Hand-over note after the visit to the gait laboratory

The customer runs a gait laboratory with several partner hospitals. They want a powered lower-limb exoskeleton that helps people with weak legs to stand, balance and walk while researchers record what happens. They expect to take 20 a year. It is premium equipment: performance comes before price, but they won't pay for tooling that 20 sets can't repay.

- Wearers weigh 40 to 100 kg and always train in an overhead safety harness. Their own weight must go to the floor, not through the drives.
- Hips, knees and ankles are powered, fore and aft only: 35 N m continuous at every joint, 130 N m for a few seconds at hips and knees when standing up, and at least 110°/s.
- Movement: hip 90° forward and 25° back; knee from straight to 90°; ankle 25° each way. A software fault must not drive a joint far past its range.
- Each leg also swings the wearer's foot and shoe, taken as 2 kg.
- Thigh and shank each adjust from 390 to 430 mm by hand. Hip spacing adjusts by 70 mm and pelvis depth by 35 mm; tools are allowed there.
- Mass: 17 kg with battery. At its widest setting it must pass an 800 mm door.
- It runs on the laboratory's own packs: 22.4 V, 12 Ah, 140 × 100 × 160 mm, 2.8 kg, 40 A, or 80 A for 10 s. Their safety file allows 600 W of rated motor power in all.
- Researchers need the angle and torque of each joint, heel and toe contact, and a CAN port for their recorder. The therapist needs a stop button.
- Use is indoors and dry. Between sessions it hangs empty on the cross bar of a stand.

Our usual resources apply: machining, sheet and tube work, welding, casting, moulding, composites, several kinds of printing, sewing and electronics assembly, in house or at regular suppliers.

## Design

**Six joints, one drive**

The brief asks 35 N m of every joint, so I want one drive six times: 120 alike a year instead of three kinds of 40. The door sets its length. With the hips at their widest, my leg bars stand 456 mm apart, which leaves (800 − 456) / 2 = 172 mm outside each bar.

I first consider putting the motors at the pelvis and pulling the knees and ankles by cable. On a pulley of 40 mm radius, 130 N m is 3,250 N in a sheath that bends with the hip, and its friction would spoil the torque reading. So each joint gets its own motor. With a light 10:1 reduction, that motor must give 3.5 N m, 13 times what a flat 60 mm motor of 355 g gives. Scaled by mass, that is 4.6 kg a joint, and six exceed the whole machine.

A strain wave gear set at 160:1 solves it: 0.27 N m × 160 × 0.81 efficiency = 35 N m, and 3,500 rpm / 160 is 131°/s. Size 25 bears 152 N m momentarily. At 130 N m the motor gives 1.0 N m and draws about 19 A, against 5 A rated. Six 100 W motors make the permitted 600 W.

The gear set is 85 mm across, and the flat motor lies behind it. One crossed roller bearing, 50 × 66 × 8 mm, carries the next link, tilting loads included. A ring screw clamps its outer ring and a ring nut its inner one, so no shoulder has to be ground to the bearing's width. At peak torque the flexspline's screw circle, 16 mm in radius, carries 152 / 0.016 = 9,500 N. I don't trust the friction of nine M4 screws with that, so three dowels stand beside them.

A brake would add mass and length to every drive. The overhead harness catches the wearer, so I leave it out; the motors hold the pose.

**Measuring torque, and stopping**

The output arm is also the torque sensor. A window 11 mm wide in its 28 × 5.5 mm neck leaves two beams. At 35 N m the section's inertia of 9,450 mm⁴ gives 52 MPa at the outer edge and 20 MPa at the gauges on the window's walls, enough to read. At 130 N m the edge sees 193 MPa; 7075-T6 yields at about 503. A magnet on the output axis faces an angle chip on the joint's own board.

Hard stops stand 3° past the software limits. They meet the arm inboard of the gauges. Hip and knee flexion end on the flank of the fixed arm; the other ends have dowelled blocks. A flank that leaves room for a block would let the joint flex to 108°. To stop it at 93° the flank must grow, which it can only do on the side without a block. So hips and knees take left and right arms, and the ankles, with a block on each side, a plain one.

**Legs that change length**

Telescopic tubes would put a tube's full diameter between leg and drive. A flat 22 × 6 mm bar needs 6 mm, and a channel in each arm keeps it straight. A slot gives 32 mm and three holes add two steps of 10 mm, so each link runs from 382 to 434 mm, locked by hand levers. At 35 N m the slotted bar sees 35,000 × 11 / 5,180 = 74 MPa, and at 130 N m 276 MPa. Its scale is printed. Cut ticks, though only 0.1 mm deep, would see an estimated 173 MPa at every step, against some 186 that the anodised bar endures; at 130 N m their roots would pass yield, and a bar could crack under a wearer.

The cuffs are rolled 7075 bands. The upper knee band sits 290 mm from the hip, so lifting the thigh with 130 N m loads it with 130 / 0.29 = 448 N, at 66 mm from the arm. Across its two screw holes only 33 mm of width is left: 582 MPa, past yield, at the 3.04 mm of the other bands, and 460 MPa at 3.42 mm. That 9% margin is too thin for lifting a person, so this one is 4 mm thick, for 336 MPa. The lower knee band is cut back 26 mm behind the knee, so that the metal edges can't pinch when the wearer sits.

**The foot stands inboard**

Pushing off on the ball of the foot, 150 mm ahead of the ankle, 35 N m is 233 N. The foot's centre lies 64 mm inboard of the bar, so the same force bends the ankle arm sideways by 15 N m. A 28 mm neck like the hip's would see about 155 MPa; a root 48 mm wide sees about 80. At the edge of the board's carrier the arm thickens from 5.5 to 10 mm over an R8 ramp.

The wearer stands on an insole, a 4.76 mm aluminium footplate and a foam sole with a rubber tread. Weight goes straight down through them. Force sensors lie at heel and toe.

**Where the hip's torque goes**

The hip drive has to push against the trunk. A belt 80 mm tall would press with 35 / 0.08 = 440 N at its edges. A shell that reaches up to a chest strap 288 mm above the hip needs 122 N, but 130 / 0.288 = 451 N a side in standing up. The strap is 38 mm wide and has no pad, so its pressure on the chest must be worked out before release. Two polypropylene shells, 4.2 mm thick once drawn, are each clamped by eight M5 screws between an aluminium mount and a backing plate.

The frame passes behind the wearer, who can then step in from the front. Sliders in a channelled pelvis beam change the hip spacing by 84 mm, and slots in the side arms the depth by 40 mm.

**Making 20 sets**

Arms, brackets and beam are milled 7075, and the round drive parts are turned. The housing's seats for bearing and gear, and the sleeve's thread, are cut in one chucking, so they share an axis. Bands, footplates and heel cups are laser-cut. The drives' outer covers and the boxes are sintered nylon: such a cover contains a closed wire duct that a simple mould can't release, and 60 of each hand don't repay a complex one. The shells are vacuum-formed. Gear sets, motors, bearings, levers, connectors and buckles are bought.

**Wiring and assembly**

Each leg is one chain: a 7 mm cable with a power pair and a CAN pair runs from the controller to the hip, and on from drive to drive. It leaves the hip and knee covers at their tips and swings past each of these joints in a loop. The stop button cuts the motor supply of both legs by two separate contacts.

A drive is built from the housing up: bearing, sleeve, hub, arm, gear. The motor goes in on its plate, which has 0.03 mm of play and is drawn up while the motor turns slowly, so that the gear centres itself. Cover, fixed arm and board follow. For service the drives unplug, the levers release the bars, and the foot comes off with two screws and a plug.

**What the brief gets**

- 35 N m continuous: motor and gear are rated for it, but the sum leaves nothing to spare, so the gear's 81% efficiency must be measured; the motor's heat inside its closed nylon cover is to be tested. A straight, level leg with the 2 kg foot needs an estimated 45 N m at the hip, so it can be lifted but not held for long.
- 130 N m at hip and knee: the arm section worked above, the bar's with a printed scale and the upper knee band's at 4 mm stay below yield. But their 193, 276 and 336 MPa pass the 186 endured at every step, so how often they bear standing up is still to be calculated. The gear's 152 N m is a momentary limit, so I must ask its maker for the repeated one; its life under daily standing up is to be tested, as are motor heating, the edges of the upper knee band's screw holes, the other bands' share of the load and the shell's screw holes.
- Speed: met at the pack's nominal voltage, with 131°/s, or about 122 if it falls with 22.4 V on a 24 V motor; below 110 × 24 / 131 = 20.2 V it would be missed, so we need the pack's cut-off voltage, and a nearly empty pack is to be tested.
- Movement: met, with nothing to spare: hip 90° and 25°, knee from straight to 90°, ankle 25° each way. The cable loops' life over this travel is to be tested.
- Overrun: held to 3° past the asked range by the stops, as the software limits lie at its ends. With limits 5° wider, a knee could be forced 8° past straight and hurt. The stops have no buffers, yet to keep the gear within 152 N m, a motor's 9.4 J at full speed needs at least 9.4 / 152 = 0.062 rad, or 3.5°, of give. Buffers must be added that act from the software limits on, so the overrun grows from 3° to at least 3.5°; then a full-speed impact is to be tested.
- Link lengths, hip spacing and depth: met by the slots and holes, 382 to 434, 84 and 40 mm; the cables' slack at the longest and widest settings is to be tested.
- Wearers of 40 to 100 kg: weight bypasses the drives; the fit at both ends is to be tested.
- Door: met, about 710 mm over the cable loops at the widest setting.
- Mass: missed. I estimate 19.4 kg against 17. Motors, gears and bearings alone are 4 kg and the battery 2.8. I find no cheap cure for 2.4 kg: will the customer accept it?
- Battery and 600 W: met as rated power. Standing up takes an estimated 62 A, or 1,400 W, for a few seconds, within the pack's 80 A for 10 s.
- Angle, torque, foot contact, CAN port and stop button: provided; calibration and the stop circuit are to be tested.
- Hanging: missed as drawn. The pelvis beam and the eye bolts both lie behind the centre of mass, so the machine pitches forward unless the stand steadies it. The eye bolts must move forward, over a centre of mass still to be worked out, and the junction box clear of the right one's sling; plain M8 screws replace them in the depth clamps.
- Price: not costed; the only moulds are the simple forming moulds of the two trunk shells.

Two more margins are thin. A peak-torque push-off at the ankle should yield the edge of one notch in the fixed arm, so the ankle boards cap their motors' current at the rated 5 A; that gives 35 N m, and no more is asked there. It also weakens their braking: at full speed an ankle's motor and gear input hold an estimated 9.4 J, which 0.27 × 160 = 43 N m takes 13° to stop. The stop stands only 3° past the limit, so these boards start braking 13° before it. The cap doesn't help when a 100 kg wearer's weight on the toes forces the ankle against its stop, with 100 × 9.81 × 0.15 = 147 N m. That is close to the 152 N m that should yield the notch, so the fixed arm must be thickened there; then the arm is to be tested for that. And each soft-start transistor carries 31 / 3 = 10.3 A in standing up, just over the 10 A I allow for steady running; their heating over those seconds remains to be calculated.

The model below doesn't have the eye bolts' new places, the stops' buffers or the thicker fixed arm yet. They and the chest strap's pressure hold up its release; the mass waits for the customer's answer.

design.py (build123d, millimetres) builds the pieces and their assembly, and ends with product, the parts list, where each made piece names the folder of its shop programs. Part 1 of 4:

FILE: design.py
"""Six drives (hip, knee and ankle of each leg) share one module: flat motor, 160:1 strain wave gear
crossed roller bearing and joint board. A drive's frame has Z outward along its axis, Y up the link
above it, and z = 0 in the middle of the extension bar. The robot faces -y; its left leg is at +x."""

import math
from collections import defaultdict
from functools import cache
from typing import NamedTuple

from build123d import *


# ---------------------------------------------------------------- skeleton
HIP_HEIGHT, HALF_WIDTH, LINK = 921, 207, 390  # LINK: hip to knee, and knee to ankle
HAND = {"right": -1, "left": 1}  # the side's sign in x, and the way to the rear in its drives' X
POSE = {"right": {"hip": 17, "knee": 49, "ankle": 23}, "left": {"hip": 10, "knee": 27, "ankle": 17}}
TRAVEL = {"hip": (-25, 90), "knee": (0, 90), "ankle": (-25, 25)}  # extension, flexion
SWING = {"hip": -1, "knee": 1, "ankle": -1}  # the way that flexion turns about x
LENGTH_TRAVEL = (-8, 24)  # of thigh and shank, in the bar's slot

# ---------------------------------------------------------------- threads
CLEAR = {3: 3.4, 4: 4.5, 5: 5.5, 6: 6.6, 8: 8.4}
PITCH = {3: 0.5, 4: 0.7, 5: 0.8, 6: 1, 8: 1.25, 15: 1, 16: 1.5, 50: 0.75, 68: 1}
TAP_DRILL = {3: 2.5, 4: 3.3, 5: 4.2, 6: 5, 8: 6.8, 50: 49.25, 68: 67}
SINK_D = 9  # takes the head of ISO 10642 M4
RIVET_D, RIVET_HOLE, RIVET_ROOM, WASHER_T = 4, 4.2, 8, 0.8
LEAD_IN, SLIP, PRESS = 0.5, 0.03, 0.02  # chamfer of seats and spigots; what a pilot is under its bore; what a pin is over its hole

# ---------------------------------------------------------------- drive: gear, bearing and motor
RATIO, RATED_NM, PEAK_NM, SPEED = 160, 35, 152, 130  # 0.27 N m and 3500 rpm at the motor, 81% efficient
BEARING_ID, BEARING_OD, BEARING_Z = 50, 66, (6, 14)  # crossed roller bearing RA5008
INNER_LAND, OUTER_LAND = 55, 61  # its shoulder diameters
GEAR_D, GEAR_Z, GEAR_BORE = 85, (28, 35), 24  # circular spline of a size 25 short-cup set
CUP_D, CUP_Z, CUP_BOSS_D, CUP_BOSS_T = 62.6, 18, 40, 3  # its flexspline
WAVE_WEB_Z = 32.5
SLEEVE_D, SLEEVE_TOP, SLEEVE_RELIEF = 68, 19.5, 2  # a ring screw M68 x 1 clamps the outer ring, and a ring nut M50 x 0.75 the inner one
CLAMP_RING_Z, SPANNER_D, SPANNER_DEPTH = 2.8, 2, 1.8  # both are turned with a pin spanner
CENTRING = 0.01  # what the pilots of gear and motor are under their bores; only the motor plate has play, to find the gear's centre
MOTOR_D, MOTOR_Z, MOTOR_PILOT, SHAFT_D, SHAFT_FLAT = 60, (46, 84), 22, 8, 3.5
SEAL_ID, SEAL_Z = 14, (39, 43)
MOTOR_BEARING_D, MOTOR_BEARING_W, MOTOR_TUBE_Z = 16, 5, (SEAL_Z[1], MOTOR_Z[1] - 3.1)  # ball bearings 688, one in each end of the stator's tube
PLATE_TOP, PLATE_RECESS_Z, ORING_ID, ORING_GLAND = 39.5, 36.5, 70, 0.8  # a 1 mm O-ring on each face of the circular spline
INPUT_FLANGE_D, INPUT_FLANGE_Z, SET_SCREW_Z = 36, 38.5, 31.3
COLLAR_D, COLLAR_Z = 10, (SEAL_Z[1] - 0.6, SEAL_Z[1])  # the retaining ring on the motor's shaft, against its bearing
PLATE_POCKET_R, PLATE_POCKET_W, PLATE_POCKET_ARC, PLATE_POCKET_DEPTH = 20.5, 13, 52, 5.5
HUB_SPIGOT_D, HUB_POST_D, HUB_BORE, MAGNET_D, MAGNET_Z = 20, 10, 20, 6, (-6.5, -3.5)
CUP_WASHER_T = 1.52

# ---------------------------------------------------------------- drive: outside
HOUSING_D, HOUSING_RIM_D, HOUSING_Z, RIM_Z = 93, 97, (3, 38.5), 9
WAIST_D, WAIST_Z = 88, 18
CONE_D, CONE_WALL, CONE_TAPER_Z, CONE_TIP_Z, TIP_W, TIP_R = 98, 2, 48, 103, 54, 19
FACET_ANGLE, FACET_R, FACET_SLOPE = -45, 47.5, 18  # the flat on the taper's upper front corner
RIDGE, RIDGE_Z = [(-14, 30, 0), (-14, 60, 6), (40, 60, 13), (45, 12, 0)], (3.5, 50)  # it carries wires and socket
RIB_W, RIB_Y, RIB_END = 24, (50, 64), 37  # stands on the ridge, over the wires
SOCKET_R, SOCKET_ANGLE, SOCKET_Z, SOCKET_WALL, SOCKET_BOSS_R, SCOOP_R = 53, 30, 58, 3, 12, 13  # the scoop takes the plug, and a ring spanner for the socket's nut
SOCKET_D, SOCKET_FLATS, SOCKET_BARREL = 15, 13.4, 6  # push-pull size 2B: an M15 x 1 barrel with two flats, which keep it from turning
SOCKET_FLANGE, SOCKET_SHELL, SOCKET_L = (18, 1.8), 14, 21  # its flange lies behind the panel, and its shell and contacts end so far behind it
SOCKET_NUT = (17, 2.7)  # across flats, and height
PLUG_D, PLUG_NOSE, PLUG_ELBOW, PLUG_TAIL = 16, (12, 12), 21, 42
PLUG_ANGLES = {"right": {"hip": 65, "knee": 85, "ankle": 25}, "left": {"hip": 65, "knee": 25, "ankle": 25}}  # from up the link toward the rear
GROMMET_R, GROMMET_HOLE, CONE_SCREW_Z, CONE_SCREW_ANGLES = 16, 10, 13.5, (-50, 90, 180)  # from up the link toward the rear
DUCT_ANGLE, DUCT_BORE, DUCT_WALL, DUCT_BEND, DUCT_WELL = 50, 7, 1.5, 8, (13, 89)  # a closed way past the rotor, from a well under the grommet
DUCT = [(GROMMET_R, 94), (37, 92), (37, 53)]  # radius and height
SEAT_Z, CARRIER_T, CARRIER_BOSS = -4, 2.8, 2.6  # the board's carrier lies on the fixed arm and the stop blocks
COIL_R, COIL_DEPTH, COIL_EXIT = (7.5, 24), 1.6, 21.5  # the room in which the gauges' lead winds and unwinds, deeper than the lead is thick
COVER_Z, COVER_WALL, COVER_NOSE, COVER_EDGE = (-18.6, SEAT_Z - CARRIER_T), 2, (44, 62), 1
COVER_SCREWS, COVER_SINK, RIM_SINK = [(x * hand, y) for x, y in ((20, 27), (17.5, 50)) for hand in (-1, 1)], 1.9, 3.8
HATCH, HATCH_R, HATCH_Y = 16, 2.5, -36  # the square opening over the gauges' plug, shut by a bung
BOARD_D, BOARD_TOP, BOARD_FOOT, BOARD_Z, BOARD_T = 88, 21, -38, COVER_Z[1] - CARRIER_BOSS, 1.6
BOARD_SCREWS, RIM_SCREWS = ([(x * hand, y) for hand in (-1, 1)] for x, y in ((37, 2), (19, -33)))  # the second pair goes through cover and board
BOARD_PLUGS = {"power": -8, "motor": 8.5, "bus": -31, "Hall": 31}  # along the board's straight edge
INLET_SHROUD = 6  # the contacts of the XT30 inlet lie so deep in it


def polar(radius, angles):
    """Points on a circle, by their angles from +Y toward +X."""
    return [(radius * math.sin(math.radians(a)), radius * math.cos(math.radians(a))) for a in angles]


GEAR_SCREWS = polar(39.5, range(15, 360, 30))  # 12 x M3
CUP_SCREWS, CUP_DOWELS = polar(16, range(20, 360, 40)), polar(16, range(0, 360, 120))  # 9 x M4 of class 12.9, and 3 dowels
HUB_DOWEL, *HUB_SCREWS = polar(20.5, range(0, 360, 40))  # one dowel and 8 x M4
WAVE_SCREWS = polar(15, range(45, 360, 90))  # 4 x M3
MOTOR_SCREWS = polar(24, range(60, 360, 120))  # 3 x M4
ARM_SCREWS, ARM_DOWELS = polar(40.5, (-27, -9, 9, 27)), polar(42, (-40, 40))
LIGHTENING_HOLES, LIGHTENING_D, LIGHTENING_DEPTH = polar(40.5, range(128, 170, 13)), 7, 13  # in the housing, on each side below the stop blocks
GROMMET_AT = polar(GROMMET_R, [DUCT_ANGLE])[0]
STOP_PAST = 3  # a stop stands so far past its limit that the motor of a hip or knee can brake from full speed between them; an ankle's, capped at 5 A, needs about 13 and starts before the limit
STOP_R, STOP_D, STOP_HEEL, STOP_T = (35, 48.5), 5, 60, HOUSING_Z[0] - SEAT_Z  # a stop block runs from the angle STOP_HEEL to its face
STOP_SCREW, HEEL_PIN, *FACE_PINS = polar(sum(STOP_R) / 2, (81, 68, 102, 114))  # uneven, so that a block fits one way round

# ---------------------------------------------------------------- arms and bars
BAR_W, BAR_T, BAR_TOP, BAR_FOOT = 22, 6, 80, 72  # the bar's ends, from the axes above and below
ARM_W, ARM_BACK, CHANNEL_W, CHANNEL_START = 28, -10, 22.1, 70
FIXED_END, FIXED_LEVER, FIXED_CUFF_HOLES, FIXED_STEP = 130, 100, (76, 88, 112), 63
SECTOR_R, WIRE_SLOT, WIRE_SLOT_Y = (30.5, 48.5), (22, 8), 53.5  # the lined slot passes the board's plugs
FIXED_SHOULDER = (31, 56)  # the fixed arm stays wide past that slot and the cover's screws
PLAIN_FLANK = 105  # the limit that a fixed arm's plain flank would suit; it leaves room for a stop block's heel
FIXED_ARMS = {-1: "Left stop arm", 0: "Fixed arm", 1: "Right stop arm"}  # by the side, in the drive's X, whose flank stops flexion
OUTPUT_END, OUTPUT_LEVER, OUTPUT_CUFF_HOLES = 156, 112, (-144, -100)
OUTPUT_FACE, NECK_END = 2.5, 64
WINDOW_W, WINDOW = 11, (47, 63)  # leaves the two beams that the gauges measure, beyond the stretch that meets the stops
LEAD_EXIT, LEAD_GROOVE_W, LEAD_GROOVE_DEPTH = -14, 1.6, 1.3  # the gauges' lead is potted in it
GUARD_Y, GUARD_T, GUARD_SCREWS = (-70, -49.5), 1, [(-8.5, -67), (8.5, -67)]  # a clear strip over the gauges
SLIP_LINER_T, SLIP_LINER_INSET, LEAD_HOLE_D = 0.5, 0.5, 6  # a smooth film over each output arm's screws and groove
# The foot stands inboard of the ankle arm and bends it sideways too: so its root is wide, and it thickens as soon as it leaves the board's carrier
ANKLE_ROOT_W, ANKLE_TAPER, ANKLE_BACK, RAMP_TOE, RAMP_R = 48, (52, 72), -7.5, 47, 8
ANKLE_WINDOW_W, ANKLE_WINDOW = 20, (54, 67)
ANKLE_PAD_W, ANKLE_END, ANKLE_SCREWS = 40, 90, [(-11, -74), (11, -74)]
ANKLE_DOWELS, ANKLE_DOWEL_OUT = [(-14, -84), (14, -84)], 4  # they carry the ankle's torque into the foot
BAR_STEP, CLIP_AT, CLIP_EYE = 10, 207, 15
TICK_PITCH, TICK_LENGTH, TICK_W = 4, 5, 0.8  # printed, not cut, as the bar bends at every step
LEVER_ANGLES = {"right": (0, -115, 160, 40), "left": (0, 60, 130, 0)}  # from up the link toward the rear


class Stop(NamedTuple):
    piece: str
    limit: float
    arm_w: float
    pin: tuple  # the one next to its face


STOPS = {  # full flexion of hip and knee ends on the fixed arm
    "hip": Stop("Stop block", -TRAVEL["hip"][0], ARM_W, FACE_PINS[1]),
    "knee": Stop("Knee stop block", -TRAVEL["knee"][0], ARM_W, FACE_PINS[1]),
    "ankle": Stop("Ankle stop block", TRAVEL["ankle"][1], ANKLE_ROOT_W, FACE_PINS[0]),
}


# ---------------------------------------------------------------- cuffs and straps
class Bend(NamedTuple):
    """A straight run, then a bend toward the top face; skew slants the bend line."""

    run: float
    angle: float
    radius: float
    skew: float = 0


class Strip(NamedTuple):
    """A bent strip. It starts along X with its underside on z = 0; holes are (along, across, diameter) in the flat."""

    width: float
    thickness: float
    bends: tuple
    tail: float
    holes: tuple = ()
    corner: float = 0
    scallop: tuple = ()  # where an edge begins to fall away, where it has, and how far: the +Y edge if positive


class Cuff(NamedTuple):
    height: float
    radius: float  # outside
    behind: float  # from the bar to where the curve begins
    wrap: float
    screws: tuple  # the two holes of the arm that it takes
    lined: bool  # all round; else only along the bar
    thickness: float = 3.04


CUFFS = {
    "Thigh": Cuff(70, 75, 10, 118, OUTPUT_CUFF_HOLES, False),
    "Upper knee": Cuff(42, 66, 5, 135, FIXED_CUFF_HOLES[1:], True, 4),
    "Lower knee": Cuff(60, 57, 5, 135, OUTPUT_CUFF_HOLES, True),
    "Shank": Cuff(38, 48, 12, 125, FIXED_CUFF_HOLES[:2], True),
}
CUFF_FRONT, CUFF_TAIL, RIVET_EDGE = 58, 22, 11
SCALLOP, SCALLOP_DEPTH, SCALLOP_R = (78, 112), 26, 15  # behind the knee only the lower cuff's soft liner keeps its height, so that the bands can't pinch
LINER_T, FACING_T, HEAD_POCKET = 6, 1, 10
WEB_T, LEG_WEB, WIDE_WEB, BACK_WEB, BAND_WEB = 1.5, 25, 38, 50, 75
BAR_R, HOOK_BACK = 1.5, 14  # a buckle's bar, and the end that is sewn back over it
PAD_L, PAD_W, PAD_T, PAD_R, PAD_BACK = 112, 75, 10, 30, 30  # a pad's middle lies PAD_BACK from its buckle
PAD_SLOT, PAD_SLOT_PITCH = (28, 8), 60  # slots in place of slits, which the laser can't cut in so thick a foam
BUCKLE_L, BUCKLE_WINDOW, FOLD_R = 46, 12, 1.5
LEG_TAILS = {"Thigh": (110, 93), "Upper knee": (70,), "Lower knee": (65, 48)}  # what can be let out through the prong; it lies folded on the strap
HOOK_TAPE_L, HOOK_TAPE_T = 45, 1  # sewn to the end of a loop-faced strap, so that it closes on itself
HOOK_TAPES = {LEG_WEB: "Narrow hook tape", WIDE_WEB: "Hook tape", BACK_WEB: "Wide hook tape"}
TRUNK_TAIL = 70  # of chest and waist strap, beyond the prong's ladder bar: it is drawn in for a narrow trunk and let out for a wide one
BACK_RETURN = 92  # what comes back of a back strap at this width of the pelvis; 50 at the widest, 134 at the narrowest
RING_PITCH = 12  # from bar to bar of a strap's ring or loop
# Each leg strap hangs from its rivet: the angle that it has swung to, its bends, and the run that carries the pad.
LEG_STRAPS = {
    ("right", "Thigh"): (96, (Bend(36, 37, 20, -32), Bend(124, -20, 20, 31)), 143),
    ("right", "Upper knee"): (81, (Bend(36, 72, 20, -25), Bend(38, -67, 20, 14)), 106),
    ("right", "Lower knee"): (84, (Bend(30, 27, 20, 31), Bend(22, -53, 20, -21)), 90),
    ("left", "Thigh"): (89, (Bend(99, 41, 20, 55), Bend(38, -31, 20, -55)), 162),
    ("left", "Upper knee"): (71, (Bend(36, 60, 20, 14), Bend(38, -72, 20, -21)), 102),
    ("left", "Lower knee"): (67, (Bend(30, 22, 20, 40), Bend(22, -37, 20, -31)), 90),
}
# The shank straps hang from their cuffs' front rivets, outside the feet; the loops hang from the rear rivets.
SHANK_STRAP, SHANK_RETURN = (Bend(32, 50, 15, 35), Bend(50, -50, 15, -45), Bend(84, 180, FOLD_R)), 60
SHANK_STRAP_SWING, SHANK_LOOP_SWING = {"right": 64, "left": 68}, 80
# The trunk's front straps hang from the left shell: the rivet's height, the angle that it has swung to, its bends and its free end.
FRONT_STRAPS = {
    "Chest strap": (288, 60, (Bend(90, 48, 15, 8), Bend(45, -27, 15, -18)), 74),
    "Waist strap": (170, 101, (Bend(124, -180, 2 * FOLD_R),), 96),
}
TAB_BENDS = {"Hanging tab": (LEG_WEB, 10), "Bent tab": (LEG_WEB, 50), "Trunk tab": (WIDE_WEB, 10)}
TABS = {  # the tab of each cuff's buckle, and the angle that it has swung down to
    "right": {"Thigh": ("Hanging tab", 10), "Upper knee": ("Hanging tab", 60), "Lower knee": ("Hanging tab", 30)},
    "left": {"Thigh": ("Hanging tab", 70), "Upper knee": ("Bent tab", 0), "Lower knee": ("Bent tab", 0)},
}

# ---------------------------------------------------------------- foot: X toward the other foot, Y to the rear
FOOT_AXIS, SOLE_TOP = 64, 86  # from the bar, and under the ankle axis
INSOLE_T, MIDSOLE_T, FOOTPLATE_T, OUTSOLE_T, TREAD_T = 3, 4, 4.76, 7, 2
HEEL_R, HEEL_Y, SOLE_INSET = 49.5, 20, 1.8
SOLE_EDGE = [(HEEL_R, -22, 80), (44, -58, 120), (56, -140, 90), (42, -200, 38), (-36, -200, 44), (-55, -135, 90), (-HEEL_R, -50, 150)]  # corners and their radii
LUG_Y, LUG_W, LUG_REACH, LUG_HOLE = -105, 40, 73, 63
HEEL_CUP_T, HEEL_CUP_H, HEEL_CUP_SIDE, HEEL_TAB, HEEL_BEND_R = 1.21, 36, 34, (28, 14), 1.6
HEEL_RIVET = (HEEL_R - 11, HEEL_Y - HEEL_CUP_SIDE + HEEL_TAB[0] / 2)
BRACKET_T, BRACKET_W, BRACKET_TOP, BRACKET_REACH = 8, 66, 66, 24  # its sole is as thick as the outsole; reach: past the foot's axis
BRACKET_NECK_T = 14  # beside the footplate, where the ankle's torque twists it
FOOT_SCREWS = [(x, y) for x in (-16, 14) for y in (-22, 22)]
FOOT_SLOTS, FOOT_SLOT = [(-22, -128), (28, -128)], (100, 14)  # they lighten the footplate where it bends least
SENSOR_D, SENSORS, SOLE_LEAD_Y = 20, [(0, 44), (8, -150)], -52  # heel and toe
SOLE_SOCKET, SOLE_SOCKET_X, SOLE_SOCKET_EAR, SOLE_PLUG_D, SOLE_PLUG_L = (12, 26, 12), -58, 4, 10, 28  # M8 sensor connector on a lug of the footplate
SOLE_SOCKET_SCREWS = [(0, -9.5), (0, 9.5)]

# ---------------------------------------------------------------- pelvis: from the middle of the hip axis
HIP_PLATE_T, HIP_PLATE_Y, HIP_PLATE_LOW, HIP_LEG_Y = 9, (-22, 90), 137, 24
SIDE_ARM_T, SIDE_ARM_Y, FRAME_Z, DEPTH_SLOT, HANDLE_Y = 10, (26, 250), (80, 120), (150, 226), 240
FRAME_MID = sum(FRAME_Z) / 2
SIDE_ARM_SCREWS = [(y, z) for y in (38, 58, 78) for z in (88, 112)]
SIDE_POCKET_Y, SIDE_POCKET_W, SIDE_POCKET_DEPTH = (30, 126), 13, 7  # lightens the side arm between its rows of screws
HIP_WEB_T = 4  # where the right hip bracket carries only the junction box
SIDE_ARM_X = HALF_WIDTH - BAR_T / 2 + HIP_PLATE_T
BEAM_L, BEAM_Y, BEAM_CHANNEL = 300, (211, 225), 6
SLIDER_H, SLIDER_T, SLIDER_START, SLIDER_FOOT, WIDTH_SLOT, SLIDER_SCREWS = 30, 12, 72, (16, 52), (84, 156), (105, 135)
DEPTH_CHANNEL, DEPTH_CHANNEL_START = 2, 132  # the slider's foot runs in it, and takes the hip's torque by its flanks
SLIDER_BACK, SLIDER_END, SLIDER_THREAD = BEAM_Y[0] + BEAM_CHANNEL, SIDE_ARM_X + DEPTH_CHANNEL, 12
EYE_Y, CLAMP_PITCH, CLAMP_T = SLIDER_BACK - SLIDER_FOOT[1] / 2, 36, 3.04
JUNCTION, JUNCTION_AT, JUNCTION_GAP, JUNCTION_LID_T = (90, 76, 34), (46, 174), 9, 1.9
JUNCTION_SCREWS, JUNCTION_SOCKETS = [(-14, 0), (14, 0)], [(-16, -12), (16, -12)]
JUNCTION_PLUG_ANGLES = (165, 100)  # to the hip drive and to the controller, from up toward the rear
CASE_WALL, CORNER_BOSS, TAPPING_PILOT = 2.5, 5, 2.3  # printed boxes; a lid's screws stand CORNER_BOSS in from each edge
BOX, BOX_AT, BOX_LID_T, LID_RIB_PITCH, EDGE_R = (230, 160, 60), (-20, 200), 9, 38, 5
LID_SEAM_X, LID_SEAM_W, LID_SEAM_DEPTH = 100, 1, 0.5
BOX_SCREWS = [(x, y) for x in (-102, 102) for y in (-62, 55)]
MAIN_BOARD, MAIN_BOARD_Z = (140, 136), 11
MAIN_PLUGS = {"battery": (1, 0), "left": (1, -50), "left bus": (1, 22), "right": (-1, 2), "right bus": (-1, 23), "switch": (-1, -48), "CAN": (-1, 33), "stop": (-1, 43)}  # edge, height
UPRIGHT_PLUGS = {"left": (8, 16, 7.2), "right": (8, 16, 7.2), "stop": (12, 4.3, 1.25)}  # these are plugged from above: inset from the edge, height, pitch
MAIN_BOARD_SCREWS = [(x, y) for x in (-65, 0, 65) for y in (-63, 63)] + [(-65, -24), (65, -24)]
FUSE_PEGS, FUSE_PEG_D = {"left": (-22.5, -47.5), "right": (22.5, -0.5)}, 2.4  # they locate the holders of the legs' fuses, size ATO
STOP_X, STOP_HOLE, PORT_Z = -88, 22.3, 28  # 22 mm control station hole
GLAND_D, BEZEL = 16, (2 * SCOOP_R, 32, 1.5)  # the bezel stands round the outside bus's socket
BOX_PORTS = {"CAN": (-1, 0), "right": (-1, -30), "switch": (-1, -56), "left": (1, -56), "battery": (1, -25)}  # side wall, height
BOX_SOCKETS = ("CAN", "right", "left")
BOX_PLUG_ANGLE = 270  # both legs' elbows leave the controller to the rear, away from the wearer
BATTERY, CRADLE_T, CRADLE_FLOOR, CRADLE_LIP, CRADLE_SIDE = (140, 100, 160), 2.28, 34, 16, (32, 40)
CRADLE_SCREWS = [(x, z) for x in (-86, 86) for z in (92, 108)]

# ---------------------------------------------------------------- trunk shells: the left one, about its own centre line
SHELL_SHEET, SHELL_THINNING = 6, 0.695  # what is left of the sheet once it is drawn
SHELL_CENTRE, SHELL_WALL, SHELL_OPEN = (60, 10), SHELL_SHEET * SHELL_THINNING, 38  # the front and rear edges lie SHELL_OPEN outside the centre
SHELL_SPARE, REAR_SPARE, FRONT_SPARE = 0.15, 0.1, 0.02  # room under the rivets and the loops for a formed wall that comes out thick
SHELL_ROWS = [(-50, 128, 112), (40, 123, 113), (130, 111, 111), (200, 107.5, 110), (300, 112, 112), (430, 121, 117)]  # height, half width, half depth
SHELL_EDGE = [(-118, 325, 0), (-70, 352, 70), (70, 386, 120), (118, 384, 0), (118, 190, 0), (62, 120, 60), (32, -8, 34), (-52, -8, 30), (-70, 100, 45), (-118, 128, 0)]  # side view
BULGE_FACE, BULGE_Z, BULGE_HALF, BULGE_R = 192, (68, 186), (24, 42), 14  # the flat that the shell pushes out toward the hip bracket: its foot and its top
BULGE_FLARE, BULGE_DEPTH, BULGE_EDGE, BULGE_BLEND = (45, 18, 10), 60, 2, 9  # how far its foot, flanks and top spread in that depth; its inner edge, and its outer blend
SHELL_SCREWS = [(way * y, z) for y, z in ((10, 82), (13, 98), (9, 173), (26, 173)) for way in (-1, 1)]  # far apart, as they take the hip's torque
SHELL_HOLE, MOUNT_SINK = 5.1, 5.5
MOUNT_SCREWS, MOUNT_DOWELS = [(y, z) for y in (-14, 14) for z in (145, 160)], [(0, 142), (0, 177)]  # shell mount to hip bracket
MOUNT_T, MOUNT_FLANGE_T, BACKING_T, MOUNT_WINDOW = HALF_WIDTH - BAR_T / 2 - BULGE_FACE, 4.5, 1.52, (28, 26, 119)  # the window's width, height and place
REAR_STRAPS, SHELL_RIVET_X = {"Upper": (338, BACK_WEB), "Lower": (222, WIDE_WEB)}, 62  # height, width
CHAFE_T, CHAFE_REACH, CHAFE_WIRE = 2, 38, 4
CABLE_D, CORE_D, SOLE_LEAD_D = 7, 2.7, 3  # a leg's cable has two thin-walled cores of 2.5 mm2 and a twisted pair
WIRE_D, THIN_WIRE_D, SIGNAL_LEAD_D, GAUGE_LEAD_D, BATTERY_LEAD_D = 2.2, 1.2, 2.5, 1, 4.3  # one core of 1.5 mm2; one of 0.14 mm2; thin cores in a jacket; four litz wires; one core of 6 mm2

UP = (Align.CENTER, Align.CENTER, Align.MIN)
DOWN = (Align.CENTER, Align.CENTER, Align.MAX)


# ================================================================ shared features
def level(z, down=False):
    """The plane at height z; with down, its normal points to -Z and X stays."""
    return Plane((0, 0, z), (1, 0, 0), (0, 0, -1 if down else 1))


def on(z, points, down=False):
    """Places at these points of the plane at height z, looking up or down."""
    return [Location(Plane((x, y, z), (1, 0, 0), (0, 0, -1 if down else 1))) for x, y in points]


def radial(radius, z, angle):
    """A place on a cylinder about Z, looking outward."""
    return Rot(0, 0, angle) * Location(Plane((radius, 0, z), (0, 0, 1), (1, 0, 0)))


def chamfered(corners):
    """A half section (radius, z) with each corner that has a third number cut by that much."""
    points = []
    for before, here, after in zip(corners[-1:] + corners, corners, corners[1:] + corners[:1]):
        at = Vector(here[:2])
        cuts = [at + (Vector(other[:2]) - at).normalized() * here[2] for other in (before, after)] if len(here) > 2 else [at]
        points += [(p.X, p.Y) for p in cuts]
    return points


def turned(corners):
    """The solid that a half section sweeps about Z."""
    with BuildPart() as part:
        with BuildSketch(Plane.XZ):
            with BuildLine():
                Polyline(chamfered(corners), close=True)
            make_face()
        revolve(axis=Axis.Z)
    return part.part


def ring(inner, outer, z0, z1, edge=0):
    """The half section of a plain ring, by its diameters."""
    corners = [(inner / 2, z0), (outer / 2, z0), (outer / 2, z1), (inner / 2, z1)]
    return [(r, z, edge) if edge and r else (r, z) for r, z in corners]


def outline(corners):
    """A flat face inside corners (x, y, radius)."""
    with BuildSketch() as sketch:
        with BuildLine():
            Polyline([c[:2] for c in corners], close=True)
        make_face()
        for x, y, radius in corners:
            if radius:
                fillet(sketch.vertices().sort_by_distance((x, y, 0))[0], radius)
    face = sketch.face()
    return face if face.normal_at().Z > 0 else -face


def both_sides(corners):
    """Corners on the +X side, followed by their mirror images."""
    return corners + [(-x, y, radius) for x, y, radius in reversed(corners)]


def blind(d, depth):
    """A drilled hole down from z = 0, with the drill's point."""
    return turned([(0, 0), (d / 2, 0), (d / 2, -depth), (0, -depth - 0.18 * d)])


def tapped(d, depth):
    """A blind thread down from z = 0, over its deeper pilot hole."""
    return turned(ring(0, d, -depth, 0)) + blind(TAP_DRILL[d], depth + 3 * PITCH[d])


def female(d, points, z0, z1):
    return [{"male": False, "d": d, "pitch": PITCH[d], "from": [x, y, z0], "to": [x, y, z1]} for x, y in points]


def male(d, z0, z1):
    return [{"male": True, "d": d, "pitch": PITCH[d], "from": [0, 0, z0], "to": [0, 0, z1]}]


# ---------------------------------------------------------------- bent strips
def allowance(strip, bend):
    """What a bend takes of the strip's centre line."""
    return math.radians(abs(bend.angle)) * (bend.radius + strip.thickness / 2) / math.cos(math.radians(bend.skew))


def bend_axis(strip, bend, start):
    skew = math.radians(bend.skew)
    return Axis((start, 0, strip.thickness + bend.radius if bend.angle > 0 else -bend.radius), (math.sin(skew), math.cos(skew), 0))


def folded(strip, bend, start, share=1):
    """The move that takes the flat to its place, a share of the way through the bend that begins at start."""
    axis, skew = bend_axis(strip, bend, start), math.radians(bend.skew)
    taken = Vector(math.cos(skew), -math.sin(skew)) * allowance(strip, bend) * math.cos(skew) * share
    return Pos(axis.position) * Location((0, 0, 0), tuple(axis.direction), -bend.angle * share) * Pos(-axis.position - taken)


def runs(strip):
    """Each straight run: its start and end in the flat, the move to its place, and the bend that follows it."""
    found, start, move = [], 0, Location()
    for bend in strip.bends:
        found.append((start, start + bend.run, move, bend))
        move = move * folded(strip, bend, start + bend.run)
        start += bend.run + allowance(strip, bend)
    return found + [(start, start + strip.tail, move, None)]


def run_end(strip, run, back=0):
    """The place on the underside, back from the end of that run."""
    _, end, move, _ = runs(strip)[run]
    return move * Pos(end - back, 0, 0)


def blank(strip):
    """The strip's outline in the flat."""
    half, length, way = strip.width / 2, runs(strip)[-1][1], 1
    far = [(length, half, strip.corner)]
    if strip.scallop:
        begin, end, depth = strip.scallop
        way, low = math.copysign(1, depth), half - abs(depth)
        far = [(length, low, strip.corner), (end, low, SCALLOP_R), (begin, half, SCALLOP_R)]
    return outline([(x, way * y, radius) for x, y, radius in [(0, -half, strip.corner), (length, -half, strip.corner), *far, (0, half, strip.corner)]])


def across(strip, along):
    """Where the strip's two edges lie at this place in the flat."""
    if not strip.scallop:
        return -strip.width / 2, strip.width / 2
    box = (blank(strip) & Pos(along, 0) * Face.make_rect(0.01, 2 * strip.width)).bounding_box()
    return round(box.min.Y, 2), round(box.max.Y, 2)


def bent(strip):
    """The strip as a solid: flat runs with their holes, and the bends between them."""
    t, lean_in, all_runs = strip.thickness, 0, runs(strip)

    def section(along, lean):
        low, high = across(strip, along)
        return Wire.make_polygon([(along - lean, low, 0), (along + lean, high, 0), (along + lean, high, t), (along - lean, low, t)])

    with BuildPart() as part:
        for start, end, move, bend in all_runs:
            lean = strip.width / 2 * math.tan(math.radians(bend.skew)) if bend else 0
            first, last, (low, high) = strip.corner * (start == 0), strip.corner * (bend is None), across(strip, start or end)
            flat = outline([(start - lean_in, low, first), (end - lean, low, last), (end + lean, high, last), (start + lean_in, high, first)])
            with BuildSketch(Plane(move)):
                add(flat)
                for along, aside, d in strip.holes:
                    if start < along < end:
                        with Locations((along, aside)):
                            Circle(d / 2, mode=Mode.SUBTRACT)
            extrude(amount=t)
            if bend and (bend.skew or strip.scallop):
                count, taken = 30 if strip.scallop else 10, allowance(strip, bend)
                add(Solid.make_loft([move * folded(strip, bend, end, k / count) * section(end + taken * k / count, lean) for k in range(count + 1)]))
            elif bend:
                axis = bend_axis(strip, bend, end)
                add(move * Solid.revolve(Face(section(end, lean)), abs(bend.angle), axis if bend.angle < 0 else axis.reverse()))
            lean_in = lean
    return part.part


# ================================================================ drive: made pieces
# One chucking cuts the bearing seat, the sleeve's thread and the gear's seat
SLEEVE_ROOM_D, SLEEVE_FLOOR = SLEEVE_D + 0.6, BEARING_Z[1] - LEAD_IN
SLEEVE_THREAD = (SLEEVE_FLOOR + SLEEVE_RELIEF, SLEEVE_TOP + 1)
CONE_SCREW_DEPTH = 6.5
CONE_SCREW_HOLES = sorted({(90 - hand * angle) % 360 for angle in CONE_SCREW_ANGLES for hand in HAND.values()})  # for either cone, from +X


def housing_section(thread_d=SLEEVE_D, relief=True):
    low, top = SLEEVE_THREAD
    foot = [(thread_d / 2, low), (SLEEVE_ROOM_D / 2, low), (SLEEVE_ROOM_D / 2, SLEEVE_FLOOR)] if relief else [(thread_d / 2, SLEEVE_FLOOR)]
    return [
        (OUTER_LAND / 2, HOUSING_Z[0], LEAD_IN), (HOUSING_RIM_D / 2, HOUSING_Z[0], LEAD_IN), (HOUSING_RIM_D / 2, RIM_Z), (HOUSING_D / 2, RIM_Z),
        (HOUSING_D / 2, WAIST_Z, 1), (WAIST_D / 2, WAIST_Z), (WAIST_D / 2, HOUSING_Z[1], LEAD_IN), (GEAR_D / 2, HOUSING_Z[1], LEAD_IN), (GEAR_D / 2, GEAR_Z[0]),
        (ORING_ID / 2 + 1.05, GEAR_Z[0]), (ORING_ID / 2 + 1.05, GEAR_Z[0] - ORING_GLAND), (SLEEVE_ROOM_D / 2, GEAR_Z[0] - ORING_GLAND, 0.3),
        (SLEEVE_ROOM_D / 2, top + (SLEEVE_ROOM_D - SLEEVE_D) / 2), (thread_d / 2, top + (thread_d - SLEEVE_D) / 2), *foot,
        (BEARING_OD / 2, SLEEVE_FLOOR, 0.3), (BEARING_OD / 2, BEARING_Z[0]), (OUTER_LAND / 2, BEARING_Z[0]),
    ]


def either_side(points):
    return [(way * x, y) for x, y in points for way in (-1, 1)]


def make_housing():
    with BuildPart() as part:
        add(turned(housing_section()))
        for places, hole in (
            (on(GEAR_Z[0], GEAR_SCREWS), tapped(3, 7.5)),
            (on(HOUSING_Z[0], ARM_SCREWS, down=True), tapped(5, 11)),
            (on(HOUSING_Z[0], ARM_DOWELS, down=True), blind(4 - PRESS, 8)),
            (on(HOUSING_Z[0], either_side([HEEL_PIN, *FACE_PINS]), down=True), blind(STOP_D - PRESS, 10)),
            (on(HOUSING_Z[0], either_side([STOP_SCREW]), down=True), tapped(4, 9)),
            (on(HOUSING_Z[0], either_side(LIGHTENING_HOLES), down=True), blind(LIGHTENING_D, LIGHTENING_DEPTH)),
            ([radial(HOUSING_D / 2, CONE_SCREW_Z, a) for a in CONE_SCREW_HOLES], tapped(3, CONE_SCREW_DEPTH)),
        ):
            with Locations(places):
                add(hole, mode=Mode.SUBTRACT)
    return part.part


def with_spanner_holes(section, places):
    with BuildPart() as part:
        add(turned(section))
        with Locations(places):
            add(blind(SPANNER_D, SPANNER_DEPTH), mode=Mode.SUBTRACT)
    return part.part


# This sleeve screws into the housing until it bears on the bearing's outer ring, whatever its width
SLEEVE_BORE = INNER_LAND + 3
SLEEVE_SECTION = [
    (OUTER_LAND / 2, BEARING_Z[1], 0.3), (SLEEVE_D / 2, BEARING_Z[1], 0.7), (SLEEVE_D / 2, SLEEVE_TOP, 0.7),
    (SLEEVE_BORE / 2, SLEEVE_TOP, 0.3), (SLEEVE_BORE / 2, BEARING_Z[1] + 1), (OUTER_LAND / 2, BEARING_Z[1] + 1),
]


def make_clamp_sleeve():
    return with_spanner_holes(SLEEVE_SECTION, on(SLEEVE_TOP, polar(SLEEVE_BORE / 2 + 2.2, range(0, 360, 90))))


def clamp_ring_section(thread_d=BEARING_ID):
    """This ring screws onto the output hub until it bears on the bearing's inner ring"""
    rim, step, mouth = OUTER_LAND / 2 - 0.5, BEARING_Z[0] - LEAD_IN, 0.2 + (BEARING_ID - thread_d) / 2
    return [(thread_d / 2, CLAMP_RING_Z, mouth), (rim, CLAMP_RING_Z, 0.3), (rim, step), (INNER_LAND / 2, step), (INNER_LAND / 2, BEARING_Z[0], 0.2), (thread_d / 2, BEARING_Z[0], mouth)]


def make_clamp_ring():
    return with_spanner_holes(clamp_ring_section(), on(CLAMP_RING_Z, polar(INNER_LAND / 2, range(0, 360, 90)), down=True))


HUB_TOP, HUB_THREAD = CUP_Z + CUP_BOSS_T + 1, (OUTPUT_FACE, BEARING_Z[0] + LEAD_IN)
HUB_SECTION = [
    (0, MAGNET_Z[1]), (MAGNET_D / 2 + 0.05, MAGNET_Z[1]), (MAGNET_D / 2 + 0.05, MAGNET_Z[0]), (HUB_POST_D / 2, MAGNET_Z[0], 0.3), (HUB_POST_D / 2, -BAR_T / 2),
    ((HUB_SPIGOT_D - SLIP) / 2, -BAR_T / 2, LEAD_IN), ((HUB_SPIGOT_D - SLIP) / 2, OUTPUT_FACE), (BEARING_ID / 2, OUTPUT_FACE, LEAD_IN),
    (BEARING_ID / 2, BEARING_Z[1]), (INNER_LAND / 2, BEARING_Z[1]), (INNER_LAND / 2, CUP_Z, LEAD_IN), ((GEAR_BORE - CENTRING) / 2, CUP_Z),
    ((GEAR_BORE - CENTRING) / 2, HUB_TOP, LEAD_IN), (HUB_BORE / 2, HUB_TOP), (HUB_BORE / 2, BEARING_Z[0]), (0, BEARING_Z[0]),
]


def make_output_hub():
    with BuildPart() as part:
        add(turned(HUB_SECTION))
        for places, hole in (
            (on(CUP_Z, CUP_SCREWS), tapped(4, 9)),
            (on(CUP_Z, CUP_DOWELS), blind(3 - PRESS, 6)),
            (on(OUTPUT_FACE, HUB_SCREWS, down=True), tapped(4, 10)),
            (on(OUTPUT_FACE, [HUB_DOWEL], down=True), blind(5 - PRESS, 8)),
        ):
            with Locations(places):
                add(hole, mode=Mode.SUBTRACT)
    return part.part


def make_flexspline_washer():
    with BuildPart() as part:
        with BuildSketch():
            Circle(CUP_BOSS_D / 2)
            Circle(GEAR_BORE / 2 + 0.2, mode=Mode.SUBTRACT)
            with Locations(CUP_SCREWS):
                Circle(CLEAR[4] / 2 - 0.1, mode=Mode.SUBTRACT)
        extrude(amount=CUP_WASHER_T)
    return part.part


MOTOR_PLATE_SECTION = [
    (ORING_ID / 2 + 1.05, GEAR_Z[1]), ((GEAR_D - SLIP) / 2, GEAR_Z[1], LEAD_IN), ((GEAR_D - SLIP) / 2, PLATE_TOP, 0.3), (MOTOR_D / 2 - 1, PLATE_TOP),
    (MOTOR_D / 2 - 1, MOTOR_Z[0], LEAD_IN), (MOTOR_PILOT / 2, MOTOR_Z[0], LEAD_IN), (MOTOR_PILOT / 2, SEAL_Z[0], LEAD_IN), (INPUT_FLANGE_D / 2 + 0.7, SEAL_Z[0]),
    (INPUT_FLANGE_D / 2 + 0.7, PLATE_RECESS_Z), (CUP_D / 2 + 0.7, PLATE_RECESS_Z), (CUP_D / 2 + 0.7, GEAR_Z[1] + ORING_GLAND), (ORING_ID / 2 + 1.05, GEAR_Z[1] + ORING_GLAND),
]


def make_motor_plate():
    with BuildPart() as part:
        add(turned(MOTOR_PLATE_SECTION))
        with Locations(on(PLATE_TOP, GEAR_SCREWS)):
            Hole(CLEAR[3] / 2)
        with Locations(on(PLATE_RECESS_Z, MOTOR_SCREWS, down=True)):
            CounterSinkHole(CLEAR[4] / 2, SINK_D / 2, counter_sink_angle=90)
        with BuildSketch(level(MOTOR_Z[0])):
            with PolarLocations(0, len(MOTOR_SCREWS)):
                SlotArc(Edge.make_circle(PLATE_POCKET_R, start_angle=90 - PLATE_POCKET_ARC / 2, end_angle=90 + PLATE_POCKET_ARC / 2), PLATE_POCKET_W)
        extrude(amount=-PLATE_POCKET_DEPTH, mode=Mode.SUBTRACT)
    return part.part


# It is pushed home against the retaining ring on the motor's shaft
INPUT_HUB_SECTION = [
    (SHAFT_D / 2 + 0.005, GEAR_Z[0], 0.3), ((GEAR_BORE - CENTRING) / 2, GEAR_Z[0], LEAD_IN), ((GEAR_BORE - CENTRING) / 2, GEAR_Z[1]), (INPUT_FLANGE_D / 2, GEAR_Z[1]),
    (INPUT_FLANGE_D / 2, INPUT_FLANGE_Z, 0.3), (SEAL_ID / 2, INPUT_FLANGE_Z), (SEAL_ID / 2, COLLAR_Z[0], LEAD_IN), (SHAFT_D / 2 + 0.005, COLLAR_Z[0], 0.3),
]


def make_input_hub():
    with BuildPart() as part:
        add(turned(INPUT_HUB_SECTION))
        with Locations(on(GEAR_Z[1], WAVE_SCREWS)):
            Hole(3 / 2)
        with Locations(radial(GEAR_BORE / 2, SET_SCREW_Z, 0)):
            Cylinder(4 / 2, GEAR_BORE / 2, align=DOWN, mode=Mode.SUBTRACT)
    return part.part


def cone_skin(inset, bottom):
    """The left cover's outer form, or with inset the room inside: barrel, faceted taper, wire ridge with its rib, and socket boss."""
    radius, tip_z, socket = CONE_D / 2 - inset, CONE_TIP_Z - inset, polar(SOCKET_R, [SOCKET_ANGLE])[0]
    tip = Wire(outline([(x * (TIP_W / 2 - inset * 0.7), y * (TIP_W / 2 - inset * 0.7), TIP_R - inset * 0.7) for x, y in ((1, 1), (-1, 1), (-1, -1), (1, -1))]).edges())
    creases = [a + side * 14 for a in range(0, 360, 90) for side in (-1, 1)]
    base = Wire([Edge.make_circle(radius, start_angle=a, end_angle=b) for a, b in zip(creases, creases[1:] + [creases[0] + 360])])
    with BuildPart() as part:
        add(Solid.make_loft([Pos(0, 0, bottom) * base, Pos(0, 0, CONE_TAPER_Z - inset * 0.2) * base, Pos(0, 0, tip_z) * tip], ruled=True))
        fillet(part.faces().sort_by(Axis.Z)[-1].edges(), 4 - inset)
        with Locations(radial(FACET_R - inset, CONE_TAPER_Z, 90 - FACET_ANGLE) * Rot(0, FACET_SLOPE, 0)):
            Box(2 * CONE_TIP_Z, CONE_D, 10, align=UP, mode=Mode.SUBTRACT)
        with BuildPart() as ridge:
            with BuildSketch(level(RIDGE_Z[0] + inset)):
                add(outline(RIDGE))
                if inset:
                    offset(amount=-inset, kind=Kind.INTERSECTION)
            extrude(amount=RIDGE_Z[1] - RIDGE_Z[0] - 2 * inset)
            fillet(ridge.faces().sort_by(Axis.Z)[-1].edges(), 5 - inset)
        with BuildPart() as rib:
            with Locations((0, sum(RIB_Y) / 2, RIDGE_Z[0] + inset)):
                Box(RIB_W - 2 * inset, RIB_Y[1] - RIB_Y[0] - 2 * inset, RIB_END - RIDGE_Z[0] - 2 * inset, align=UP)
            fillet(rib.edges().group_by(Axis.Y)[-1].sort_by(Axis.Z)[1:], 3 - inset)
        with Locations((*socket, RIM_Z + 3)):
            Cylinder(SOCKET_BOSS_R - inset, SOCKET_Z - RIM_Z - 3 - SOCKET_WALL * bool(inset), align=UP)
        with Locations((*socket, SOCKET_Z - SOCKET_WALL * bool(inset))):
            Cylinder(SCOOP_R + inset * 0.9, CONE_TIP_Z, align=UP, mode=Mode.SUBTRACT)
    return part.part


def duct(wall):
    """The way of the outgoing lead; with wall, the tube round it"""
    upright, (well_d, floor) = Plane((0, 0, 0), (*polar(1, [DUCT_ANGLE])[0], 0), (*polar(1, [DUCT_ANGLE + 90])[0], 0)), DUCT_WELL
    with BuildPart() as part:
        with BuildLine(upright) as way:
            FilletPolyline(DUCT, radius=DUCT_BEND)
        with BuildSketch(Plane(way.line @ 0, z_dir=way.line % 0)):
            Circle(DUCT_BORE / 2 + wall)
        sweep()
        with Locations((*GROMMET_AT, floor - wall)):
            Cylinder(well_d / 2 + wall, CONE_TIP_Z - CONE_WALL - floor + 2 * wall, align=UP)
    return part.part


def socket_section(play=0):
    """The socket's barrel; with play a side, the size 2B cut-out of its panel."""
    with BuildSketch() as sketch:
        Circle(SOCKET_D / 2 + play)
        Rectangle(SOCKET_FLATS + 2 * play, 2 * SOCKET_D, mode=Mode.INTERSECT)
    return sketch.sketch


def socket_hole(wall):
    """The cut-out through a printed wall whose outer face is z = 0."""
    return extrude(socket_section(0.15), -wall - 0.5, mode=Mode.PRIVATE)

@cache
def make_left_cone():
    with BuildPart() as part:
        add(cone_skin(0, RIM_Z))
        add(cone_skin(CONE_WALL, RIM_Z - 1), mode=Mode.SUBTRACT)
        add(duct(DUCT_WALL))
        add(duct(0), mode=Mode.SUBTRACT)
        Cylinder(HOUSING_RIM_D / 2 + 0.3, RIM_Z, align=UP, mode=Mode.SUBTRACT)
        with BuildSketch():  # the ridge's floor is open over the wire slot
            RectangleRounded(WIRE_SLOT[0], 2 * WIRE_SLOT_Y + WIRE_SLOT[1], WIRE_SLOT[1] / 2)
        extrude(amount=RIM_Z - 1, mode=Mode.SUBTRACT)
        with Locations(on(SOCKET_Z, polar(SOCKET_R, [SOCKET_ANGLE]))):
            add(socket_hole(SOCKET_WALL), mode=Mode.SUBTRACT)
        for place, d in (
            (on(CONE_TIP_Z, [GROMMET_AT]), GROMMET_HOLE),
            ([radial(CONE_D / 2, CONE_SCREW_Z, 90 - a) for a in CONE_SCREW_ANGLES], CLEAR[3]),
        ):
            with Locations(place):
                Hole(d / 2, SOCKET_WALL + 0.5)
    return part.part


def make_right_cone():
    return mirror(make_left_cone(), Plane.YZ)


def cover_outline(inset):
    with BuildSketch() as sketch:
        Circle(CONE_D / 2 - inset)
        RectangleRounded(COVER_NOSE[0] - 2 * inset, 2 * (COVER_NOSE[1] - inset), 7 - inset)
        with Locations((0, -CONE_D / 2)):
            Rectangle(CONE_D, CONE_D / 2, mode=Mode.SUBTRACT)
        Circle(CONE_D / 2 - inset)
        fillet(sketch.vertices().filter_by(lambda v: v.Y > 0 and abs(math.hypot(v.X, v.Y) - CONE_D / 2 + inset) < 0.01), 7 + inset)
    return sketch.sketch


def make_board_carrier():
    """Shuts the joint board off from the arms, and centres it on the hub's post. Pressed hard, its flat back slides on the output arm's slip liner"""
    with BuildPart() as part:
        with BuildSketch(level(COVER_Z[1])):
            add(cover_outline(0))
            for points, d in ((ARM_SCREWS, 10.4), (COVER_SCREWS, CLEAR[3] + 0.2)):
                with Locations(points):
                    Circle(d / 2, mode=Mode.SUBTRACT)
            with Locations((0, WIRE_SLOT_Y)):
                SlotOverall(*WIRE_SLOT, mode=Mode.SUBTRACT)
            with Locations((0, -COIL_EXIT)):  # sealed round the gauges' lead with silicone
                SlotOverall(9, 4, mode=Mode.SUBTRACT)
        extrude(amount=CARRIER_T)
        with BuildSketch(level(BOARD_Z)):
            Circle(COIL_R[0])
            with Locations(BOARD_SCREWS + RIM_SCREWS + either_side([(21, BOARD_TOP - 3)])):
                Circle(3)
        extrude(amount=CARRIER_BOSS)
        add(turned(ring(2 * COIL_R[0], 2 * COIL_R[1], SEAT_Z - COIL_DEPTH, SEAT_Z)), mode=Mode.SUBTRACT)
        Hole(HUB_POST_D / 2 + 0.2)
        with Locations(BOARD_SCREWS + RIM_SCREWS):
            Hole(1.75 / 2)
    return part.part


def make_board_cover():
    """The clear lid on the drive's inner face. Its wall stands on the carrier all round, and three pillars stand on the board."""
    outer, inner = COVER_Z
    floor = outer + COVER_WALL
    with BuildPart() as part:
        extrude(Pos(0, 0, outer) * cover_outline(0), inner - outer)
        chamfer(part.faces().sort_by(Axis.Z)[0].edges(), COVER_EDGE)
        with BuildSketch(level(floor)):
            Circle(CONE_D / 2 - COVER_WALL)
            RectangleRounded(WIRE_SLOT[0] + 4, COVER_NOSE[1] - COVER_WALL, 3, align=(Align.CENTER, Align.MIN))
            fillet(vertices().filter_by(lambda v: v.Y > 0 and abs(math.hypot(v.X, v.Y) - CONE_D / 2 + COVER_WALL) < 0.01), 3)
            with Locations(COVER_SCREWS[:2]):
                Circle(4, mode=Mode.SUBTRACT)
        extrude(amount=inner - floor, mode=Mode.SUBTRACT)
        with Locations(on(floor, [(0, 0), *RIM_SCREWS])):
            Cylinder(3.5, BOARD_Z - BOARD_T - floor, align=UP)
        with BuildSketch(level(outer)):
            with Locations((0, HATCH_Y)):
                RectangleRounded(HATCH, HATCH, HATCH_R)
        extrude(amount=COVER_WALL, mode=Mode.SUBTRACT)
        for points, d, head, sink in ((COVER_SCREWS, CLEAR[3], 6.2, COVER_SINK), (RIM_SCREWS, 2.4, 4.6, RIM_SINK)):
            with Locations(on(outer, points, down=True)):
                CounterBoreHole(d / 2, head / 2, sink)
    return part.part


def make_joint_board():
    with BuildPart() as part:
        with BuildSketch():
            Circle(BOARD_D / 2)
            with Locations((0, (BOARD_TOP + BOARD_FOOT) / 2)):
                Rectangle(2 * BOARD_D, BOARD_TOP - BOARD_FOOT, mode=Mode.INTERSECT)
            with Locations(BOARD_SCREWS + RIM_SCREWS):
                Circle(1.2, mode=Mode.SUBTRACT)
        extrude(amount=BOARD_T)
    return part.part


def stop_face(limit, radius, arm_w=ARM_W):
    """Where the output arm's leading flank crosses this radius, once it has swung past that limit toward +X."""
    return polar(radius, [180 - limit - STOP_PAST - math.degrees(math.asin(arm_w / 2 / radius))])[0]


def make_stop_block(joint):
    """The arm's flank meets its whole face. It is turned over for the other side"""
    stop, inside, outside = STOPS[joint], STOP_R[0] - 5, STOP_R[1] + 20
    with BuildPart() as part:
        with BuildSketch():
            Circle(STOP_R[1])
            Circle(STOP_R[0], mode=Mode.SUBTRACT)
            corners = [*(stop_face(stop.limit, radius, stop.arm_w) for radius in (inside, outside)), *polar(outside, (110, STOP_HEEL)), *polar(inside, [STOP_HEEL])]
            Polygon(*corners, align=None, mode=Mode.INTERSECT)
            fillet(vertices().filter_by(lambda v: abs(v.Y) > 1), 1)
        extrude(amount=STOP_T / 2, both=True)
        with Locations(HEEL_PIN, stop.pin):
            Hole((STOP_D + 0.02) / 2)
        with Locations(on(STOP_T / 2, [STOP_SCREW]) + on(-STOP_T / 2, [STOP_SCREW], down=True)):
            CounterSinkHole(CLEAR[4] / 2, SINK_D / 2, counter_sink_angle=90)
    return part.part


# ================================================================ arms and bars
def channel(way, end):
    """The room for the bar, open at the arm's end."""
    with BuildPart() as part:
        with BuildSketch(level(-BAR_T / 2)):
            with Locations((0, way * (CHANNEL_START + end + 10) / 2)):
                RectangleRounded(CHANNEL_W, end + 10 - CHANNEL_START, 3.5)
        extrude(amount=BAR_T)
    return part.part


def make_fixed_arm(stop_side=0):
    """Screwed to the housing; takes the bar from above. Its flank on the stop side, -1 or 1 in X, ends the flexion of hip or knee."""
    def half(way):
        limit = TRAVEL["knee"][1] if way == stop_side else PLAIN_FLANK
        root, tip = (stop_face(limit, radius) for radius in (SECTOR_R[0] - 5, SECTOR_R[1]))
        corners = [(*root, 0), (*tip, 2), (*FIXED_SHOULDER, 8), (ARM_W / 2, CHANNEL_START, 8), (ARM_W / 2, FIXED_END, 1)]
        return [(way * x, y, radius) for x, y, radius in corners]

    with BuildPart() as part:
        with BuildSketch(level(ARM_BACK)):
            add(outline(half(1) + half(-1)[::-1]))
            Circle(SECTOR_R[0], mode=Mode.SUBTRACT)
            fillet(vertices().filter_by(lambda v: abs(math.hypot(v.X, v.Y) - SECTOR_R[0]) < 0.01), 2)
            with Locations((0, WIRE_SLOT_Y)):
                SlotOverall(*WIRE_SLOT, mode=Mode.SUBTRACT)
        extrude(amount=BAR_T / 2 - ARM_BACK)
        with Locations((0, 0, ARM_BACK)):  # room for the board cover
            Box(CONE_D, 2 * FIXED_STEP, SEAT_Z - ARM_BACK, align=UP, mode=Mode.SUBTRACT)
        add(channel(1, FIXED_END), mode=Mode.SUBTRACT)
        cuff = [(0, y) for y in FIXED_CUFF_HOLES]
        for points, d in ((ARM_SCREWS, CLEAR[5]), (ARM_DOWELS, 4.02), (COVER_SCREWS, 3), (cuff, 4), ([(0, FIXED_LEVER)], 6)):
            with Locations(points):
                Hole(d / 2)
    return part.part


def lead_groove(window):
    """Its two ends along Y: in that window, and by the hub."""
    return -window[0] - 1, LEAD_EXIT


def lead_way(window, back):
    """The room that the groove for the gauges' lead takes out of an arm's back."""
    with BuildPart() as part:
        with BuildSketch(level(LEAD_GROOVE_DEPTH - BAR_T / 2)):
            SlotCenterPoint((0, sum(lead_groove(window)) / 2), (0, LEAD_EXIT), LEAD_GROOVE_W)
        extrude(amount=back)
    return part.part


def output_blank(flank, back, step, window_w, window, window_r):
    """What both output arms share: the disc on the hub, the neck with its measuring window, and from step on a thick end."""
    with BuildPart() as part:
        with BuildSketch(level(back)):
            add(outline(both_sides(flank)))
            Circle(INNER_LAND / 2)
            fillet(vertices().filter_by(lambda v: abs(abs(v.X) - flank[0][0]) < 0.01 and -30 < v.Y < 0), 7)
            Circle(HUB_SPIGOT_D / 2, mode=Mode.SUBTRACT)
            with Locations((0, -sum(window) / 2)):
                RectangleRounded(window_w, window[1] - window[0], window_r, mode=Mode.SUBTRACT)
        extrude(amount=OUTPUT_FACE - back)
        with Locations((0, 0, back)):
            Box(CONE_D, 2 * step, -BAR_T / 2 - back, align=UP, mode=Mode.SUBTRACT)
        with Locations(on(-BAR_T / 2, HUB_SCREWS, down=True)):
            CounterSinkHole(CLEAR[4] / 2, SINK_D / 2, counter_sink_angle=90)
        with Locations(HUB_DOWEL):
            Hole(5.02 / 2)
        chamfer(part.edges().filter_by(GeomType.CIRCLE).filter_by(lambda e: abs(e.radius - HUB_SPIGOT_D / 2) < 0.01).sort_by(Axis.Z)[-1], LEAD_IN)
    return part.part


def make_output_arm():
    with BuildPart() as part:
        add(output_blank([(ARM_W / 2, 0, 0), (ARM_W / 2, -OUTPUT_END, 1)], ARM_BACK, NECK_END, WINDOW_W, WINDOW, 3.5))
        add(channel(-1, OUTPUT_END), mode=Mode.SUBTRACT)
        add(lead_way(WINDOW, ARM_BACK), mode=Mode.SUBTRACT)
        with Locations((0, -OUTPUT_LEVER)):
            Hole(6 / 2)
        with Locations([(0, y) for y in OUTPUT_CUFF_HOLES]):
            Hole(4 / 2)
        with Locations(on(OUTPUT_FACE, GUARD_SCREWS)):
            add(tapped(3, 6), mode=Mode.SUBTRACT)
    return part.part


def make_gauge_guard():
    with BuildPart() as part:
        with BuildSketch():
            with Locations((0, sum(GUARD_Y) / 2)):
                RectangleRounded(ARM_W - 1, GUARD_Y[1] - GUARD_Y[0], 2)
            with Locations(GUARD_SCREWS):
                Circle(3.2 / 2, mode=Mode.SUBTRACT)
        extrude(amount=GUARD_T)
    return part.part


def make_slip_liner():
    """The gauges' lead comes up through it and winds on its smooth face; pressed hard, the board's carrier slides on it"""
    with BuildPart() as part:
        with BuildSketch():
            Circle(INNER_LAND / 2 - SLIP_LINER_INSET)
            RectangleRounded(ARM_W - 2 * SLIP_LINER_INSET, WINDOW[0] - SLIP_LINER_INSET, 3, align=(Align.CENTER, Align.MAX))
            Circle(HUB_POST_D / 2 + SLIP_LINER_INSET, mode=Mode.SUBTRACT)
            with Locations((0, LEAD_EXIT)):
                Circle(LEAD_HOLE_D / 2, mode=Mode.SUBTRACT)
        extrude(amount=SLIP_LINER_T)
    return part.part


def ankle_blank():
    """The ankle arm with a square step, before its ramp and groove are cut."""
    root, pad = ANKLE_ROOT_W / 2, ANKLE_PAD_W / 2
    flank = [(root, 0, 0), (root, -ANKLE_TAPER[0], 20), (pad, -ANKLE_TAPER[1], 20), (pad, -ANKLE_END, 1)]
    with BuildPart() as part:
        add(output_blank(flank, ANKLE_BACK, RAMP_TOE, ANKLE_WINDOW_W, ANKLE_WINDOW, 2.5))
        with Locations(ANKLE_SCREWS):
            Hole(6 / 2)
        with Locations(ANKLE_DOWELS):
            Hole((5 - PRESS) / 2)
    return part.part


def make_ankle_arm():
    with BuildPart() as part:
        add(ankle_blank())
        with Locations((0, -RAMP_TOE, -BAR_T / 2 - RAMP_R)):
            Cylinder(RAMP_R, CONE_D, rotation=(0, 90, 0), mode=Mode.SUBTRACT)
        add(lead_way(ANKLE_WINDOW, ANKLE_BACK), mode=Mode.SUBTRACT)
    return part.part


FINE_TICKS = [-OUTPUT_END + slid for slid in range(LENGTH_TRAVEL[0], LENGTH_TRAVEL[1] + 1, TICK_PITCH)]  # read at the output arm's end
COARSE_TICKS = [FIXED_END - LINK + k * BAR_STEP / 2 for k in range(-4, 3)]  # read at the fixed arm's end
# The middles of the scale's marks, TICK_LENGTH by TICK_W, on the bar's outer face. They are printed on the anodising, so they have no shape here
TICKS = either_side([(BAR_W / 2 - 1.5 - TICK_LENGTH / 2, y) for y in FINE_TICKS + COARSE_TICKS])
